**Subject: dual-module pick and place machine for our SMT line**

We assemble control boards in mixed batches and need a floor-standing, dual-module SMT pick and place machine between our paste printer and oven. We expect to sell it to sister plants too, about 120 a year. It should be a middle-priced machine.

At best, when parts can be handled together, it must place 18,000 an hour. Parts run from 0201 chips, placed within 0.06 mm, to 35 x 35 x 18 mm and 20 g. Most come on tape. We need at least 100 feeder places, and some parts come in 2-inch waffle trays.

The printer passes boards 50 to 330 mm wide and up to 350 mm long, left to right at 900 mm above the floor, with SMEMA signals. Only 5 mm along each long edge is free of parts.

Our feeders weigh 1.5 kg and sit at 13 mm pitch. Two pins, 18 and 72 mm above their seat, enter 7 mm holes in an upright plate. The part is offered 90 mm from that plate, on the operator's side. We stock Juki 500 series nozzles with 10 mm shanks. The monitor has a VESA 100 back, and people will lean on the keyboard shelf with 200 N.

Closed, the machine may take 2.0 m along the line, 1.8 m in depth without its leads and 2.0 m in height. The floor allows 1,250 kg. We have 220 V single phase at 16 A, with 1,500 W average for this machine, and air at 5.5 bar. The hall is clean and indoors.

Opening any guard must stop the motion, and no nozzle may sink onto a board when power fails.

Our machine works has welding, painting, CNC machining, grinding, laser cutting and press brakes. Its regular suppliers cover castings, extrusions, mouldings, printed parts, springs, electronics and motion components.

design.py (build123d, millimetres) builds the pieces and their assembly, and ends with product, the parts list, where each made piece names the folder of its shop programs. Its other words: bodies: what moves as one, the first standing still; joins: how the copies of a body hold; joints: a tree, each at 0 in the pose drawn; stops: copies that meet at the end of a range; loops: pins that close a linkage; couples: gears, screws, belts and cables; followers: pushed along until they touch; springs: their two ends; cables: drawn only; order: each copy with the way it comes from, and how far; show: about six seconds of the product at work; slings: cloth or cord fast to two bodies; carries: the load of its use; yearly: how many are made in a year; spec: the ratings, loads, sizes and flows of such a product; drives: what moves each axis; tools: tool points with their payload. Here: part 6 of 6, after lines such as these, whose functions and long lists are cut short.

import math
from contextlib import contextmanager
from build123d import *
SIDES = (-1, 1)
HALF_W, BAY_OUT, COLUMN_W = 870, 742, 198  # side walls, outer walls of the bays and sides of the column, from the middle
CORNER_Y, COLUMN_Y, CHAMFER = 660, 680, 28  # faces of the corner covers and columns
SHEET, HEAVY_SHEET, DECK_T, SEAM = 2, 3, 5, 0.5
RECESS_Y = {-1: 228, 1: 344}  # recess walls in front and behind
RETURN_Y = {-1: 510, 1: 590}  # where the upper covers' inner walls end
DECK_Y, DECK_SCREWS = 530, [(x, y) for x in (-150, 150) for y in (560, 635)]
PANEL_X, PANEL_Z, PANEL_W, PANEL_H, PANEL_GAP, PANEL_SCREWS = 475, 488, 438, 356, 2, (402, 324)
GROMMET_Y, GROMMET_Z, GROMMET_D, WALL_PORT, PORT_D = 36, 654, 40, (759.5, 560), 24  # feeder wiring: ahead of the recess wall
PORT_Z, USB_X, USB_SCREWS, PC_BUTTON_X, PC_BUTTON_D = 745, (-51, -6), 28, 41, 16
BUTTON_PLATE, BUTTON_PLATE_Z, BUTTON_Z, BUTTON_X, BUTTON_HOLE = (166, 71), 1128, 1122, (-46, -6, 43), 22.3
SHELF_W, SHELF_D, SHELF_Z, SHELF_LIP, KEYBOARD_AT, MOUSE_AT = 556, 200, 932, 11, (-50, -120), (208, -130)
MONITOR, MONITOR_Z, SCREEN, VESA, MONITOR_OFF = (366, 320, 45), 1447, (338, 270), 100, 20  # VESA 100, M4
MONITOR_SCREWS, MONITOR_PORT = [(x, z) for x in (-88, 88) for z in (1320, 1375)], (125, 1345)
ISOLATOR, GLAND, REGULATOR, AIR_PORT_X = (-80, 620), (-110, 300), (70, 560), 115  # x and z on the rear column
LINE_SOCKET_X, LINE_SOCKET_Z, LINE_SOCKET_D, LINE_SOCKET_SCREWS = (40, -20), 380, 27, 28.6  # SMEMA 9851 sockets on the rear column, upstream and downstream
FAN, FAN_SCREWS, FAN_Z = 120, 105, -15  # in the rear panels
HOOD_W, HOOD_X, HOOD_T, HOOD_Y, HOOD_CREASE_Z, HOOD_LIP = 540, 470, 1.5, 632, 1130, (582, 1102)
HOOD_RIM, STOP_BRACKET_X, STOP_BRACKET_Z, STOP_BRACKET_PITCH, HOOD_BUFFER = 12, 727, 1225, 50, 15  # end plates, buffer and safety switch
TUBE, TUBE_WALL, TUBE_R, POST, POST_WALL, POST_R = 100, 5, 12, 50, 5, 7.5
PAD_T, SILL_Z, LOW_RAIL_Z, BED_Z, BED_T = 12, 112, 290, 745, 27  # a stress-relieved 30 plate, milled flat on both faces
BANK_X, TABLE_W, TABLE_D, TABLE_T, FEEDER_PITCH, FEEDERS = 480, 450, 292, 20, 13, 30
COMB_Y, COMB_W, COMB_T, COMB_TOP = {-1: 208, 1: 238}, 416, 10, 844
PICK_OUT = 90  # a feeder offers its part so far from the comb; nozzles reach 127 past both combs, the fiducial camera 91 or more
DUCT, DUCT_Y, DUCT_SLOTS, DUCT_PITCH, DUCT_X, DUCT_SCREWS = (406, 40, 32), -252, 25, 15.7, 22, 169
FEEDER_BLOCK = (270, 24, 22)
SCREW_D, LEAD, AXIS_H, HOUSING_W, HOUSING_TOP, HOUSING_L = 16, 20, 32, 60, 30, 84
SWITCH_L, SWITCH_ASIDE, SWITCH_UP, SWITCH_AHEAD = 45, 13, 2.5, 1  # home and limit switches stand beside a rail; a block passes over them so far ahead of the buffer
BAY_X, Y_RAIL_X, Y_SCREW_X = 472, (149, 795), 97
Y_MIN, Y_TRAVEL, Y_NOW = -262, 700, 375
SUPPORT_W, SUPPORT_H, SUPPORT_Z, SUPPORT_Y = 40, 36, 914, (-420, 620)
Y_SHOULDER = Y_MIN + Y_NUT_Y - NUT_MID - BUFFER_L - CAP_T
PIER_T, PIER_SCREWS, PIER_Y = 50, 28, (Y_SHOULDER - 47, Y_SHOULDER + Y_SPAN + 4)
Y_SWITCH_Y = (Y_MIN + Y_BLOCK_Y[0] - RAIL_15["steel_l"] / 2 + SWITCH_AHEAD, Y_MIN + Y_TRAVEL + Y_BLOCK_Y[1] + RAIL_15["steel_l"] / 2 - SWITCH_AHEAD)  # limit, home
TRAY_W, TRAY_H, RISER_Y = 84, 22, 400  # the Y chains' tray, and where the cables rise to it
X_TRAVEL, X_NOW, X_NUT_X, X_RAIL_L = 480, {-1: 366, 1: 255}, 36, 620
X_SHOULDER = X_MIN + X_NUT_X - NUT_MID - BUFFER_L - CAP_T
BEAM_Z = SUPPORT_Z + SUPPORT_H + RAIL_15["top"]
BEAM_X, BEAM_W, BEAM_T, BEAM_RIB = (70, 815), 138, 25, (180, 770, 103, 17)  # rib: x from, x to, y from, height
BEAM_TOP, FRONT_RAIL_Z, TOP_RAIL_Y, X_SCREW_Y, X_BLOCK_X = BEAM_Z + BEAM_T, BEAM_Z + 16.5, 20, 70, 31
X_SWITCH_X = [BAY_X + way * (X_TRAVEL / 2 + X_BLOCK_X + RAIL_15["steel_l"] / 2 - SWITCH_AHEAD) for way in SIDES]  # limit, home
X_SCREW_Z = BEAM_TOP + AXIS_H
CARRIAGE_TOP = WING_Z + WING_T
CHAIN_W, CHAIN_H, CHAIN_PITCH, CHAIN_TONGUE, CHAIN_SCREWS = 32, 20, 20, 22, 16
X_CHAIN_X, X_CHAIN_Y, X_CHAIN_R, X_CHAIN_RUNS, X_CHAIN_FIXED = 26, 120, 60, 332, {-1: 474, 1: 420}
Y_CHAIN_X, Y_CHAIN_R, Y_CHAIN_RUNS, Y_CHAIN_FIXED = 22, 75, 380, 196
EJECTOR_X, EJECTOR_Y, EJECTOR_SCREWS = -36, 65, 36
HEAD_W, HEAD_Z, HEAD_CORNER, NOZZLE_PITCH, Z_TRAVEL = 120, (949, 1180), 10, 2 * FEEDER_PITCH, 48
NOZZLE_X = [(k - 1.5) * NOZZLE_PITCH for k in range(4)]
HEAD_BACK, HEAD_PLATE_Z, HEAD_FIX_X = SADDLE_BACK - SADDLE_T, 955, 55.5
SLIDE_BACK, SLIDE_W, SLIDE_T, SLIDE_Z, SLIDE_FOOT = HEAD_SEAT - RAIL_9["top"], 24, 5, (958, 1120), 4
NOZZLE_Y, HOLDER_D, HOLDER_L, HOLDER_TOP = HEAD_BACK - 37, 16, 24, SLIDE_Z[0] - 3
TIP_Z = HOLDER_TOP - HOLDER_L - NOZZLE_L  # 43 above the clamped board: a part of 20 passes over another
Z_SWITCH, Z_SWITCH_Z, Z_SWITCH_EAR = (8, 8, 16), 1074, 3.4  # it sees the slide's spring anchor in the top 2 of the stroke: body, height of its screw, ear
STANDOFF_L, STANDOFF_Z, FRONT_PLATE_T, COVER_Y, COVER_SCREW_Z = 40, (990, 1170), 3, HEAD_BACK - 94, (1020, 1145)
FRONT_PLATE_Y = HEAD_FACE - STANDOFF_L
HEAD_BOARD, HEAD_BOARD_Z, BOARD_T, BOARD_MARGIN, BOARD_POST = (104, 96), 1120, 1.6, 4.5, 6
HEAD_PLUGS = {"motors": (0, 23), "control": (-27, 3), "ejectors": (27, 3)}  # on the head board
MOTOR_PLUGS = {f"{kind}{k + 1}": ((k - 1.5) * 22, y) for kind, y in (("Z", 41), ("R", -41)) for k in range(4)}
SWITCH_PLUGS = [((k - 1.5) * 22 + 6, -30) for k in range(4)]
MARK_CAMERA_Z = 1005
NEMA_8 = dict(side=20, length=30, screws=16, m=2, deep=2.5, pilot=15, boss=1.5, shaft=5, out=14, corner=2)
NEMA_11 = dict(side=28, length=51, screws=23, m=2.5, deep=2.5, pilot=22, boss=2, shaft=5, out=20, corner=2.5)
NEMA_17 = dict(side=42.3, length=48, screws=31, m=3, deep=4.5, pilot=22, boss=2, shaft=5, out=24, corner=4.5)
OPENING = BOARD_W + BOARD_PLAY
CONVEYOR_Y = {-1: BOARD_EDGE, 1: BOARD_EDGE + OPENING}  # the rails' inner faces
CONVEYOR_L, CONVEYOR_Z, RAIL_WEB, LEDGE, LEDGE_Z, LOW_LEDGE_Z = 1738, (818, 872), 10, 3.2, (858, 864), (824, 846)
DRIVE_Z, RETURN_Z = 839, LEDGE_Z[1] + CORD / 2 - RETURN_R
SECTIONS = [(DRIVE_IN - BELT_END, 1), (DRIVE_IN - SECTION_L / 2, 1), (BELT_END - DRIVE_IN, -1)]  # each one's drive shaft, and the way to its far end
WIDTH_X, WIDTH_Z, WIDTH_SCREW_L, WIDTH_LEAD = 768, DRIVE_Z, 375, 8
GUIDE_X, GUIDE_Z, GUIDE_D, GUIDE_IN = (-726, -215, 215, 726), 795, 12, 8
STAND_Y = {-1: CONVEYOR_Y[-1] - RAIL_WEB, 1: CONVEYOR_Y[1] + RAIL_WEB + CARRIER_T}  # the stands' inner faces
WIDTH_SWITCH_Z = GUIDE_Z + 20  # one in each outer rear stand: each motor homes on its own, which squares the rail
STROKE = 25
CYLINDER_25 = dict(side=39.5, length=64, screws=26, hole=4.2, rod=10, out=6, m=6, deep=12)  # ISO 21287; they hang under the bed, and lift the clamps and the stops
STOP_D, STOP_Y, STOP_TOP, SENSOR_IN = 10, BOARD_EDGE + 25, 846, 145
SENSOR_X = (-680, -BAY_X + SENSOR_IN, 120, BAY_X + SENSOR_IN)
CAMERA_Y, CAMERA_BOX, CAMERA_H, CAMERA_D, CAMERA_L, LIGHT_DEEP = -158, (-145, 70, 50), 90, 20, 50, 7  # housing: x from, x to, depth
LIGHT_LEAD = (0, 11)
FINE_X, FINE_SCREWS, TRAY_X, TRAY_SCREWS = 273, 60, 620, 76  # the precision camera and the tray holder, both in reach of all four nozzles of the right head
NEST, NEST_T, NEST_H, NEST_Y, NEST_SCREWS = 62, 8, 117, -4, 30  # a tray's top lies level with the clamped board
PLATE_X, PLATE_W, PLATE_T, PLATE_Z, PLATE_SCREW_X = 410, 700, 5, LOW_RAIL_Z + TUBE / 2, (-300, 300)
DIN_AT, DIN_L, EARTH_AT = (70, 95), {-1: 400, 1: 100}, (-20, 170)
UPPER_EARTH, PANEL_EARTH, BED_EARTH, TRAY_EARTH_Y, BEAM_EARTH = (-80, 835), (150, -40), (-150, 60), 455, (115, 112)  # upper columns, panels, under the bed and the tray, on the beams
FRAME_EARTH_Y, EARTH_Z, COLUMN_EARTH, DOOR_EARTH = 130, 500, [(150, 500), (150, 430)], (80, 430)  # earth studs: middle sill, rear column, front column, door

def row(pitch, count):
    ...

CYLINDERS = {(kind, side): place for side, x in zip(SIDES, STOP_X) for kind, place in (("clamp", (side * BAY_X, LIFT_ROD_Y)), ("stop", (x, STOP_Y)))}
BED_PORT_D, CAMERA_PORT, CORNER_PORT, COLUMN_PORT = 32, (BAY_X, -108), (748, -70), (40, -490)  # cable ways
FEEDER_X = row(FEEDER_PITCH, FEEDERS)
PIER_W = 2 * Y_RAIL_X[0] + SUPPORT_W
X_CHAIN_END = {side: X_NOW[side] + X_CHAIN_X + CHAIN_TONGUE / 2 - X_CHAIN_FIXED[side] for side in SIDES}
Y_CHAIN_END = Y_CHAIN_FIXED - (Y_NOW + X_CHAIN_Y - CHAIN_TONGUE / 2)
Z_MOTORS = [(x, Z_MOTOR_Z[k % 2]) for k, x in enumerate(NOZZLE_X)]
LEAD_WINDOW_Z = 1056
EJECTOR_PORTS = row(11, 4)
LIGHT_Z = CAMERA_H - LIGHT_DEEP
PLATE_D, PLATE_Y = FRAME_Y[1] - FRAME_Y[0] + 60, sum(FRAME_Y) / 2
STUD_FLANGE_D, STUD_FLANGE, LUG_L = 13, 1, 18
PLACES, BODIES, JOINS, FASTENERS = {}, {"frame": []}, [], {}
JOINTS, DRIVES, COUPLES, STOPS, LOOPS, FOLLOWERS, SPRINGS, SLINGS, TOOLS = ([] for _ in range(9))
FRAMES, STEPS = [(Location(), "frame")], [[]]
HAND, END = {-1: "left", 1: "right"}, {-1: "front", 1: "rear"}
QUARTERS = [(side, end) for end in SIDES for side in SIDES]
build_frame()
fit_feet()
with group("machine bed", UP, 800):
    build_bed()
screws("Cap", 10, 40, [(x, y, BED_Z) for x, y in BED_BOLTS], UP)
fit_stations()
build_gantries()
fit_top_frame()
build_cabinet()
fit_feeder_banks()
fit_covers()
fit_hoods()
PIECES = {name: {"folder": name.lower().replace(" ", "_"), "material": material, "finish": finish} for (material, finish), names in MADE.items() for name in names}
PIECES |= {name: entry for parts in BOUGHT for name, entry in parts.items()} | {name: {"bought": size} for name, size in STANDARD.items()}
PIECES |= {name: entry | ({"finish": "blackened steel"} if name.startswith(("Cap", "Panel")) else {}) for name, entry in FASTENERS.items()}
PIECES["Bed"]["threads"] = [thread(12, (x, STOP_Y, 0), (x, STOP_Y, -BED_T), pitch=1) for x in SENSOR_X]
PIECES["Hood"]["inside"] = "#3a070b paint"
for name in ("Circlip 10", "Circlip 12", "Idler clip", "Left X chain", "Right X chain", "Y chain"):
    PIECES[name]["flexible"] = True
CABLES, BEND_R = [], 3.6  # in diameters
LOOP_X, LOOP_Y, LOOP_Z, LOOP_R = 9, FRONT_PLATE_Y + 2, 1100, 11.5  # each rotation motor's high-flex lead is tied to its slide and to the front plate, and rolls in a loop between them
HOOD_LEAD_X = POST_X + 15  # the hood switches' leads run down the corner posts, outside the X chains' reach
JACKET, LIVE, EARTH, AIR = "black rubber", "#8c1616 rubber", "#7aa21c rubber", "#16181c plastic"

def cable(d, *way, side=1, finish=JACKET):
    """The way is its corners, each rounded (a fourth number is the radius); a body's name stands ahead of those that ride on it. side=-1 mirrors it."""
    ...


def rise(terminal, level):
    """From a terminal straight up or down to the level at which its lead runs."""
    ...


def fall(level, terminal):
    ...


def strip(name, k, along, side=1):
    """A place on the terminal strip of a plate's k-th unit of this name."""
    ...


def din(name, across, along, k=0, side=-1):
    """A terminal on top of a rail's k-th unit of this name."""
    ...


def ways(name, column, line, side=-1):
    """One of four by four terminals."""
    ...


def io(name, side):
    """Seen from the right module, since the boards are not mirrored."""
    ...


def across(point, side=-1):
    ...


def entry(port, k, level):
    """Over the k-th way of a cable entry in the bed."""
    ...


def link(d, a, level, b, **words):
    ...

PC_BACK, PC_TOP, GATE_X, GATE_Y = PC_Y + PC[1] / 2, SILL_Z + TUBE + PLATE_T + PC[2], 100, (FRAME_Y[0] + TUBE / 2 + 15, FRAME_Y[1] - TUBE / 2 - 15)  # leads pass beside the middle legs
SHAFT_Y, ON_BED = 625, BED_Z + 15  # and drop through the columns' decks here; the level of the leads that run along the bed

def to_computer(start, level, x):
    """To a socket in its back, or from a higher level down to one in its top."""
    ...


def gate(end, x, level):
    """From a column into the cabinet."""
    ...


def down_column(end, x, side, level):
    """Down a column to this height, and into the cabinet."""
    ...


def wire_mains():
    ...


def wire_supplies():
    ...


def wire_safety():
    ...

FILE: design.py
def wire_earth():
    def lug_on_top(x, y, z, level):
        return [*fall(level, (x, y - LUG_L - 12, z + 3.3)), (x, y - LUG_L, z + 3.3)]

    def lug_on_wall(y, x, z):
        """From below; y is the wall's outer face."""
        y -= math.copysign(SHEET + STUD_FLANGE + 3.3, y)
        return [(x, y, z - LUG_L - 16), (x, y, z - LUG_L)]

    def lead(column, line, level, *way):
        cable(3, *rise(ways("Earth bar", column, line), level), *way, finish=EARTH)

    for side, column, level in zip(SIDES, (0, 3), (530, 516)):
        lead(column, 2, level, *lug_on_top(side * (PLATE_X + EARTH_AT[0]), PLATE_Y + EARTH_AT[1], PLATE_Z + PLATE_T, level))
    level = 492
    lead(3, 1, level, *lug_on_top(0, FRAME_EARTH_Y, SILL_Z + TUBE + STUD_FLANGE, level))
    level, (x, y), z = 584, BED_EARTH, BED_Z - BED_T - 3.3
    lead(2, 1, level, *fall(level, (x, y + LUG_L + 14, z)), (x, y + LUG_L, z))
    level, z = 470, SUPPORT_Z - STUD_FLANGE - 3.3
    riser, tail = (-Y_CHAIN_X, RISER_Y + 11), TRAY_EARTH_Y - LUG_L
    lead(2, 2, level, *gate(1, -62, level)[::-1], (*riser, level), (*riser, z - 60), (0, tail - 14, z), (0, tail, z))
    for end, (x, z), line, levels in zip(SIDES, (COLUMN_EARTH[0], (0, EARTH_Z)), (0, 3), ((540, 574), (556, 552))):
        lug = lug_on_wall(end * COLUMN_Y, x, z)
        lead(2, line, levels[0], *gate(end, -end * (GATE_X + 20), levels[0])[::-1], (x, end * DECK_Y, lug[0][2]), *lug)
        x, z = -end * UPPER_EARTH[0], UPPER_EARTH[1]
        lug = lug_on_wall(end * COLUMN_Y, x, z)
        lead(1, line, levels[1], *down_column(end, x, -1, levels[1])[::-1], (x, end * SHAFT_Y, lug[0][2]), *lug)
    for (side, end), (column, line), level in zip(QUARTERS, ((0, 0), (3, 0), (0, 3), (1, 2)), (506, 508, 480, 552)):
        under, lug = lug_on_wall(end * RECESS_Y[end], side * (PANEL_X + PANEL_EARTH[0]), PANEL_Z + PANEL_EARTH[1])
        lead(column, line, level, *fall(level, (under[0], under[1] - 60 * end, under[2])), under, lug)  # with slack to lay the panel aside
    (column, start), (door, finish) = [lug_on_wall(-COLUMN_Y, *point) for point in (COLUMN_EARTH[1], DOOR_EARTH)]
    cable(3, start, column, (column[0], column[1] + 45, column[2]), "door", (door[0], door[1] + 45, door[2]), door, finish, finish=EARTH)


def wire_columns():
    for end in SIDES:
        z = BUTTON_Z
        ends = [across(io("start", end), end), ways("Safety relay", 3, 2 + (end > 0)), ways("Safety relay", 2, 2 + (end > 0))]
        for x, terminal, level in zip(BUTTON_X, ends, {-1: (526, 570, 538), 1: (548, 512, 544)}[end]):
            cable(4, (-end * x, end * (COLUMN_Y - 39), z), (-end * x, end * SHAFT_Y, z), *down_column(end, -end * x, math.copysign(1, terminal[0]), level), *fall(level, terminal))
    for side, x, level in zip(SIDES, LINE_SOCKET_X, (476, 460)):
        cable(5, (-x, COLUMN_Y - SHEET - 16, LINE_SOCKET_Z), (-x, SHAFT_Y, LINE_SOCKET_Z), *down_column(1, -x, side, level), *fall(level, across(io("line", side), side)))
    for x, deep in zip((*USB_X, PC_BUTTON_X), (SHEET + 32, SHEET + 32, 28)):
        cable(3, (x, deep - COLUMN_Y, PORT_Z), (x, -SHAFT_Y - 9, PORT_Z), (x + 12, -SHAFT_Y - 9, 560), *fall(540, (x + 12, -570, PC_TOP)))
    for x in (-4, 4):  # the monitor's supply and video leads
        x, z = MONITOR_PORT[0] + x, MONITOR_PORT[1]
        cable(6, (x, -COLUMN_Y - MONITOR_OFF, z), (x, -SHAFT_Y, z), (x - 40, -SHAFT_Y, 900), (x - 40, -SHAFT_Y, 560), *fall(540, (x - 40, -570, PC_TOP)))
    shelf, port = SHELF_Z + SHELF_LIP, COLUMN_PORT
    keys = [(KEYBOARD_AT[0] + 180, KEYBOARD_AT[1] + 67.5 - COLUMN_Y, shelf), (KEYBOARD_AT[0] + 180, -705, shelf), (200, -700, shelf + 4), (212, -660, shelf + 4), (214, -655, 850), (222, -655, 800), (200, -668, 745), (212, -668, 705), (234, -660, 735), (214, -610, 800)]
    mouse = [(MOUSE_AT[0], MOUSE_AT[1] + 56 - COLUMN_Y, shelf + 4), (MOUSE_AT[0], -725, shelf + 4), (224, -700, shelf + 4), (226, -660, shelf + 4), (222, -655, 858), (238, -645, 862), (240, -640, 897), (254, -625, 890), (222, -640, 820), (246, -640, 785), (222, -600, 780)]
    for lead, y in ((keys, port[1] - 10), (mouse, port[1] + 10)):
        cable(2.5, *lead, (lead[-1][0], y, lead[-1][2]), *fall(lead[-1][2], (port[0] + 4, y, PC_TOP)))


def wire_bay(side):
    """Drawn for the right module."""
    words = dict(side=side)
    cable(5, *to_computer(io("computer", side), 404, 74), **words)
    stations = [strip("Servo drive", 0, -55), strip("Servo drive", 1, -55), strip("Stepper driver", 1, -45), strip("Stepper driver", 0, -45)] + [strip("Stepper driver", k, -45) for k in (2, 3) if side > 0]
    cable(4, *rise(stations[0], 522), (GATE_X, -140, 522), (GATE_X, -150, 468), (84, -240, 468), (84, PC_BACK, 468), **words)  # field bus
    for (x, y, z), station in zip(stations, stations[1:]):
        link(4, (x, y + 7, z), max(z, station[2]) + 17, station, **words)
    for along, d, y, dy, level in ((-35, 6, -45, 0, 550), (-22, 5, -76, -8, 530)):  # Y servo: power and encoder
        port, socket = (COLUMN_PORT[0] - 6, COLUMN_PORT[1] + 4 + dy), (Y_SCREW_X, Y_SHOULDER - HOUSING_L + y, SUPPORT_Z + AXIS_H + 41)
        cable(d, *rise(strip("Servo drive", 0, along), level), *gate(-1, 70 + dy, level)[::-1], (*port, level), (*port, 1015), *fall(1015, socket), **words)
    limit, home = [(Y_RAIL_X[0] - side * SWITCH_ASIDE, y, SUPPORT_Z + SUPPORT_H + SWITCH_UP - SWITCH_L - 4) for y in Y_SWITCH_Y]
    level, beside = 540, PIER_W / 2 + 8
    cable(3, *rise(limit, ON_BED), *[(beside, PIER_Y[0] + y, ON_BED) for y in (PIER_T, -PIER_T)], *rise((COLUMN_PORT[0] + 10, COLUMN_PORT[1], ON_BED), level), *gate(-1, GATE_X + 35, level),
          *fall(level, io("y limit", side)), **words)
    level = 466
    cable(3, *rise(home, 880), (24, SHAFT_Y, 880), *down_column(1, 24, 1, level), *fall(level, io("y home", side)), **words)
    for x, k, level in zip(NOZZLE_X, (5, 4, 2, 1), (376, 500, 532, 380)):
        cable(3, *rise((BAY_X + x, CAMERA_Y, BED_Z + LIGHT_Z - 1 - CAMERA_L), ON_BED), *to_computer(entry(CAMERA_PORT, k, ON_BED), level, 76 + x / 4), **words)
    light, level = (BAY_X, CAMERA_Y + side * LIGHT_LEAD[1], BED_Z + LIGHT_Z), 386
    cable(2.5, *rise(light, ON_BED), *rise(entry(CAMERA_PORT, 3, ON_BED), level), *fall(level, io("light", side)), **words)
    for x, name, level in zip(SENSOR_X[1 + side : 3 + side], ("entry", "station"), {-1: (582, 522), 1: (556, 520)}[side]):
        link(4, (abs(x), STOP_Y, BED_Z - 30), level, io(name, side), **words)
    for k, (kind, levels) in enumerate((("clamp", (404, 478, 556)), ("stop", (556, 512, 576)))):
        x, y = across(CYLINDERS[kind, side], side)
        for z, lane, along, level in zip((CYLINDER_25["length"] - 6, 6), (50, 60), (0, 12), levels):
            z = BED_Z - BED_T - z
            cable(4, (x, y + CYLINDER_25["side"] / 2 + 12, z), *rise((x, y + lane, z), level), *fall(level, strip("Solenoid valve", k, along)), finish=AIR, **words)
        link(2.5, strip("Solenoid valve", k, -27), levels[2], io(kind, side), **words)
    link(6, strip("Solenoid valve", 0, -12), 400, strip("Solenoid valve", 1, -12), finish=AIR, **words)
    fan = (PANEL_X - 45, RECESS_Y[1] - SHEET - 25, PANEL_Z + FAN_Z + 45)
    cable(2.5, fan, (fan[0], GATE_Y[1], fan[2]), *fall(fan[2], io("fan", side)), **words)
    lane, level = CORNER_PORT[0] + 6, 566
    cable(3, (GUIDE_X[-1], STAND_Y[1] + SWITCH_L + 4.5, WIDTH_SWITCH_Z), *rise((GUIDE_X[-1], STAND_Y[1] + SWITCH_L + 20, WIDTH_SWITCH_Z), ON_BED + 5), (lane, STAND_Y[1] + 45, ON_BED + 5), (lane, STAND_Y[1] - 20, ON_BED + 5),
          *rise(entry(CORNER_PORT, 4, ON_BED + 5), level), *fall(level, io("width home", side)), **words)
    for end, k, level in zip(SIDES, (2, 0), {-1: (534, 524), 1: (540, 552)}[side]):  # hood switches
        z, inner = STOP_BRACKET_Z - side * end * STOP_BRACKET_PITCH / 2, end * (RETURN_Y[end] - 15)
        cable(3, (STOP_BRACKET_X, end * (HOOD_Y - 42.5), z), (STOP_BRACKET_X, inner, z), *rise((HOOD_LEAD_X, inner, z), ON_BED), (lane + 6, inner - 20 * end, ON_BED), *rise(entry(CORNER_PORT, k, ON_BED), level),
              *fall(level, across(ways("Safety relay", int(side > 0), 2 + (end > 0)), side)), **words)


def wire_feeders():
    """Each bank's loom: two leads of 24 V, two of 0 V, and the bus."""
    loom = [(-4.2, 2.1, LIVE), (0, 2.1, LIVE), (-4.2, -2.1, JACKET), (0, -2.1, JACKET), (4.2, 0, JACKET)]
    for bank, ((side, end), level, bus) in enumerate(zip(QUARTERS, (528, 482, 532, 464), (464, 464, 460, 596))):
        wall, x, y, z = end * RECESS_Y[end], BANK_X - DUCT_X, end * (COMB_Y[end] - DUCT_Y), BED_Z - 14
        grommet, behind = wall + end * GROMMET_Y, wall - end * 130
        for k, (p, q, finish) in enumerate(loom):
            inside = (WALL_PORT[0] + q, behind + end * p, WALL_PORT[1] - p)
            way = [(x + FEEDER_BLOCK[0] / 2, y + end * p, z + q), (x + DUCT[0] / 2 + 20, y + end * p, z + q), (BAY_OUT - 30, grommet + end * (15 + p), GROMMET_Z + q), (BAY_OUT + 30 + q, grommet + end * p, GROMMET_Z + q),
                   (inside[0], grommet + end * p, inside[2]), inside]
            if k < 4:
                terminal = din("Feeder fuse block", row(6.2, 4)[bank], (-19, -9, 9, 19)[k], 0, 1)
                way += [(inside[0] - 60, inside[1], level - p + q), *fall(level - p + q, across(terminal, side))]
            else:
                way += to_computer((inside[0] - 75, inside[1], inside[2]), bus, 80 + 3 * end)
            cable(4, *way, finish=finish, side=side)


def wire_conveyor():
    face = CONVEYOR_Y[-1] - RAIL_WEB - NEMA_17["length"] + 1
    motors = [(x, DRIVE_Z, 2, along) for (x, _), along in zip(SECTIONS, (-25, -10, 5))] + [(side * WIDTH_X, WIDTH_Z, 3, 10 * side) for side in SIDES]
    lane, low = CAMERA_PORT[1] - 2, ON_BED + 8
    to_camera_port = [(BAY_X - 50, lane, low), entry(CAMERA_PORT, 0, low)]
    for (x, z, k, along), level in zip(motors, (592, 556, 540, 586, 562)):
        side, x, top = math.copysign(1, x), abs(x), z + NEMA_17["side"] / 2 + 1.5
        *way, port = [(x, lane, low), *to_camera_port] if x < BAY_X else [entry(CORNER_PORT, 3 if x == WIDTH_X else 1, low)]
        cable(4, (x, face, top), *rise((x, face - 20, top), low), *way, *rise(port, level), *fall(level, across(strip("Stepper driver", k, along), side)), side=side)
    back, z = CAMERA_Y + 22, BED_Z + 40
    cable(4, (FINE_X, back, z), (FINE_X, lane, z), (FINE_X + 50, lane, low), to_camera_port[0], *to_computer(to_camera_port[1], 384, 58))  # precision camera
    outlet, inlet = [(22 * way - REGULATOR[0], COLUMN_Y + 23, REGULATOR[1]) for way in SIDES]
    cable(8, (0, 880, 4), (0, inlet[1], 4), (0, *inlet[1:]), inlet, finish=AIR)
    cable(6, outlet, (-AIR_PORT_X - 2, *outlet[1:]), (-AIR_PORT_X - 2, GATE_Y[1], outlet[2]), *fall(outlet[2], strip("Dump valve", 0, 26, -1)), finish=AIR)
    for side, along, level in zip(SIDES, (-15, -6), (440, 548)):
        link(6, strip("Dump valve", 0, along, -1), level, strip("Solenoid valve", 1, 26, side), finish=AIR)


def wire_gantry(side):
    """Ten lines lie in the Y chain in staggered rows; five go on through the X chain."""
    hand, words = HAND[side], dict(side=side)
    y_axis, x_axis, x_now = f"{hand} y", f"{hand} x", X_NOW[side]
    low, top = SUPPORT_Z + SHEET + CHAIN_H / 2, SUPPORT_Z + SHEET + CHAIN_H / 2 + 2 * Y_CHAIN_R
    chain_y, exit_y, x_low = Y_NOW + X_CHAIN_Y, Y_CHAIN_FIXED - Y_CHAIN_END, BEAM_TOP + BEAM_RIB[3] + CHAIN_H / 2
    x_top, face = x_low + 2 * X_CHAIN_R, Y_NOW + FRONT_PLATE_Y - FRONT_PLATE_T - BOARD_POST - BOARD_T

    def y_chain(source, level, u, v):
        x, y, radius = Y_CHAIN_X + u, RISER_Y + v, Y_CHAIN_R - v
        loop = [(x, Y_CHAIN_FIXED - (Y_CHAIN_RUNS + Y_CHAIN_END) / 2 - radius, z, radius) for z in (low + v, top - v)]
        return [*rise(source, level), (GATE_X + 2 * u, GATE_Y[1], level), (GATE_X + 2 * u, RECESS_Y[1] + 10, level), (x, y, level), (x, y, low + v), *loop, y_axis, (x, exit_y, top - v)]

    def x_chain(u, v):
        y, end, radius = chain_y - u, X_CHAIN_FIXED[side] + X_CHAIN_END[side], X_CHAIN_R + v
        loop = [(X_CHAIN_FIXED[side] + (X_CHAIN_RUNS + X_CHAIN_END[side]) / 2 + radius, y, z, radius) for z in (x_low - v, x_top + v)]
        return [(Y_CHAIN_X + u, exit_y + 58 - u, top - v), (100 - u, exit_y + 58 - u, top - v), (175 - u, y, x_low - v), *loop, x_axis, (end, y, x_top + v)]

    def to_plug(place, over):
        x, z = x_now + side * place[0], HEAD_BOARD_Z + place[1]
        return [(x, Y_NOW, over), (x, face - 23, over), (x, face - 23, z), (x, face, z)]

    def to_head(d, source, level, u, v, tail, *ahead, **more):
        cable(d, *ahead, *y_chain(source, level, u, v), *x_chain(u, v), *tail, **words, **more)

    def to_beam(source, level, u, v, *tail, **more):
        """Over the other lines, and down behind the beam."""
        over = top + 15 + u / 2
        cable(3, *y_chain(source, level, u, v), (Y_CHAIN_X + u, exit_y + 35, top - v), (60, exit_y + 48, over), *tail, **words, **more)

    def turn(u, v, x):
        return x_now + x, chain_y - u, x_top + v

    (motors_x, motors_z), inner, outer = HEAD_PLUGS["motors"], 2.7, -2.7
    ejector = (x_now + EJECTOR_X, Y_NOW + EJECTOR_Y)
    to_head(6, across(strip("Dump valve", 0, 10 + 5 * side, -1), side), {-1: 484, 1: 500}[side], -9.8, inner,
            [turn(-9.8, inner, EJECTOR_X), (ejector[0], chain_y + 9.8, CARRIAGE_TOP + 7), (ejector[0], ejector[1] + 35, CARRIAGE_TOP + 7)], finish=AIR)
    to_head(6, io("head", side), 562, -3.6, inner, [turn(-3.6, inner, -32), *to_plug(HEAD_PLUGS["control"], 1220)])
    to_head(6, strip("Stepper driver", 0, 10), 492, 2.6, inner, [turn(2.6, inner, -22), *to_plug((motors_x - side * 18, motors_z), 1210)])
    to_head(6, strip("Stepper driver", 1, 10), 498, 8.8, inner, [turn(8.8, inner, -12), *to_plug((motors_x + side * 18, motors_z), 1210)])
    camera = (x_now, Y_NOW + FRONT_PLATE_Y - FRONT_PLATE_T - 26, MARK_CAMERA_Z + 36)
    to_head(3.5, (60, GATE_Y[1] - 60, 470), 584, 10.9, outer, [turn(10.9, outer, 0), (x_now, Y_NOW, 1205), *fall(1205, camera)], (60, PC_BACK, 470))
    for d, along, u, z, over, level in ((6, 0, -0.5, -45, 1135, 574), (5, 15, -6.7, -76, 1120, 544)):  # X servo: power and encoder
        socket = (X_SHOULDER - HOUSING_L + z, Y_NOW + X_SCREW_Y, X_SCREW_Z + 41)
        cable(d, *y_chain(strip("Servo drive", 1, along), level, u, outer), *rise((Y_CHAIN_X + u, exit_y + 35, top - outer), over), *fall(over, socket), **words)
    tails, under = BEAM_TOP + SWITCH_UP - SWITCH_L - 4, BEAM_Z - 35
    for name, x, u, v, level, y in (("x limit", X_SWITCH_X[0], 2.8, -6.2, 598, 3), ("x home", X_SWITCH_X[1], 5.7, outer, 580, 7)):
        y, down = Y_NOW + BEAM_W + y, X_SWITCH_X[0] + 4 * (x > BAY_X)
        along = [(down, y, BEAM_Z + 10), (x, y, BEAM_Z + 10)] if x > BAY_X else []
        to_beam(io(name, side), level, u, v, (130, exit_y + 55 + u, top + 15 + u / 2), (down, y, BEAM_TOP + 20), *along, (x, y, under), *fall(under, (x, Y_NOW + TOP_RAIL_Y + SWITCH_ASIDE, tails)))
    lug = (BEAM_EARTH[0], Y_NOW + BEAM_EARTH[1] + LUG_L, BEAM_TOP + 3.3)
    to_beam(across(ways("Earth bar", int(side > 0), 1), side), {-1: 520, 1: 524}[side], -11.2, outer, (80, exit_y + 76, top + 9), (lug[0], exit_y + 76, lug[2]), lug, finish=EARTH)
    x, z = HEAD_PLUGS["ejectors"]
    cable(5, x_axis, *to_plug((x, z), 1228)[::-1], *fall(1228, (*ejector, CARRIAGE_TOP + 14)), **words)
    for k, x in enumerate(NOZZLE_X, 1):
        x, lift = side * x_now + x, f"{hand} z {k}"
        (plug, z_plug), (_, r_plug), (home, home_plug) = [(side * x_now + dx, HEAD_BOARD_Z + dz) for dx, dz in (MOTOR_PLUGS[f"Z{k}"], MOTOR_PLUGS[f"R{k}"], SWITCH_PLUGS[k - 1])]
        socket = (x + NEMA_11["side"] / 2 + 1.5, Y_NOW + HEAD_BACK + NEMA_11["length"] - 1, Z_MOTORS[k - 1][1])
        cable(2.5, x_axis, socket, *rise((socket[0], socket[1] + 10, socket[2]), 1186), (plug, face, 1186), (plug, face - 12, 1186), (plug, face - 12, z_plug), (plug, face, z_plug))
        socket = (x, Y_NOW + NOZZLE_Y - NEMA_8["side"] / 2 - 1.5, SLIDE_Z[0] + SLIDE_FOOT + NEMA_8["length"] - 1)
        on_plate, on_slide = [(x + LOOP_X, Y_NOW + LOOP_Y + y) for y in (0, 2 * LOOP_R)]
        cable(2.5, lift, *rise(socket, socket[2] + 10), (*on_slide, socket[2] + 50), x_axis, (*on_slide, LOOP_Z, LOOP_R), (*on_plate, LOOP_Z, LOOP_R), (*on_plate, LEAD_WINDOW_Z - 4),
              (plug, face - 12, LEAD_WINDOW_Z - 4), (plug, face - 12, r_plug), (plug, face, r_plug))
        switch = (x, Y_NOW + FRONT_PLATE_Y + Z_SWITCH_EAR / 2, Z_SWITCH_Z - Z_SWITCH[0])
        cable(2.5, x_axis, *rise(switch, LEAD_WINDOW_Z + 1), (home, face - 12, LEAD_WINDOW_Z + 1), (home, face - 12, home_plug), (home, face, home_plug))
        port, inlet = (side * ejector[0] + EJECTOR_PORTS[k - 1], ejector[1] - 27, CARRIAGE_TOP + 45), (x, Y_NOW + NOZZLE_Y, SLIDE_Z[0] + SLIDE_FOOT + NEMA_8["length"] + 18)
        beside = (x - 7, inlet[1] - 5)
        cable(4, x_axis, *rise(port, 1245), lift, *fall(1245, (*beside, 1070)), *fall(1030, inlet), finish=AIR)


wire_mains()
wire_supplies()
wire_safety()
wire_earth()
wire_columns()
wire_feeders()
wire_conveyor()
for side in SIDES:
    wire_bay(side)
    wire_gantry(side)




def heads(*places):
    """Joint values that bring the left and the right head's middle to this distance from the machine's middle, and its nozzles to this y."""
    return {f"{HAND[side]} {axis}": value for side, (x, y) in zip(SIDES, places) for axis, value in (("x", x - X_NOW[side]), ("y", y - NOZZLE_Y - Y_NOW))}


def nozzles(axis, value, which=(1, 2, 3, 4), hands=HAND.values()):
    return {f"{hand} {axis} {k}": value for hand in hands for k in which}


def both(name, value):
    return {f"{hand} {name}": value for hand in HAND.values()}


def pick(end, k):
    """Where a head's middle stands over a bank's k-th place; its nozzles then stand over four others."""
    return BANK_X + FEEDER_X[k], end * (COMB_Y[end] + PICK_OUT)


PLACE_Z, SHOW_BOARD_W, LOOK = TIP_Z - CONVEYOR_Z[1] - 1, 300.5, (BAY_X, CAMERA_Y)
FRONT_HOODS = [f"front {hand} hood" for hand in HAND.values()]
SHOW = [{"move": move, "seconds": seconds} for move, seconds in (
    (dict.fromkeys(FRONT_HOODS, 80), 0.6), (dict.fromkeys(FRONT_HOODS, 0), 0.5), ({"width": SHOW_BOARD_W - OPENING}, 0.8),
    ({f"belt {k}": 720 * way for k, (_, way) in enumerate(SECTIONS, 1)} | both("stop", STROKE), 0.6),
    (both("clamp", STROKE) | heads(pick(-1, 24), pick(1, 24)), 0.9),
    (nozzles("z", Z_TRAVEL), 0.2), (nozzles("z", 0), 0.2),
    (heads(LOOK, LOOK), 0.7), (nozzles("r", 180), 0.3),
    (heads((360, 10), (360, 10)), 0.4), (nozzles("z", PLACE_Z), 0.2), (nozzles("z", 0), 0.2),
    (heads(pick(1, 5), (TRAY_X - NOZZLE_X[3], CAMERA_Y + NEST_Y)) | nozzles("r", 0), 0.5),
    (nozzles("z", Z_TRAVEL, hands=["left"]) | {"right z 4": PLACE_Z}, 0.2), (nozzles("z", 0), 0.2),
    (heads(LOOK, (FINE_X - NOZZLE_X[3], CAMERA_Y)), 0.7), (nozzles("r", -90), 0.2),
    (heads((580, 150), (520, 100)), 0.5), (nozzles("z", PLACE_Z, hands=["left"]) | {"right z 4": PLACE_Z}, 0.2), (nozzles("z", 0), 0.2),
    (both("clamp", 0) | both("stop", 0) | both("x", 0) | both("y", 0) | nozzles("r", 0) | {"width": 0}, 0.8),
)]

# The vacuum's way, of which all eight spindles have one: in at the tip, out at the rotary joint
SPINDLE = [NOZZLE_X[-1] - X_NOW[-1], Y_NOW + NOZZLE_Y]
VACUUM_WAY = {"of": "air", "bar": 0.8, "in": [*SPINDLE, TIP_Z + 0.5], "out": [*SPINDLE, SLIDE_Z[0] + SLIDE_FOOT + NEMA_8["length"] + 17], "bore": 1.5}

product = {
    "name": "Dual-module SMT pick and place machine",
    "yearly": 120,
    "pieces": {name: entry for name, entry in PIECES.items() if name in PLACES},
    "bodies": BODIES,
    "joins": JOINS,
    "joints": JOINTS,
    "drives": DRIVES,
    "tools": TOOLS,
    "couples": COUPLES,
    "stops": STOPS,
    "loops": LOOPS,
    "followers": FOLLOWERS,
    "springs": SPRINGS,
    "slings": SLINGS,
    "cables": CABLES,
    "order": STEPS[0],
    "show": SHOW,
    "carries": [{"on": [f"Feeder table-{k}"], "newtons": 450} for k in range(1, 5)] + [{"on": ["Shelf-1"], "newtons": 200}],  # thirty feeders on each table; a hand on the shelf
    "spec": {"grams": 1005000, "volts": 220, "watts": 1500, "mates": [["Monitor bracket-1", "VESA 100"]], "flows": [VACUUM_WAY]},
}
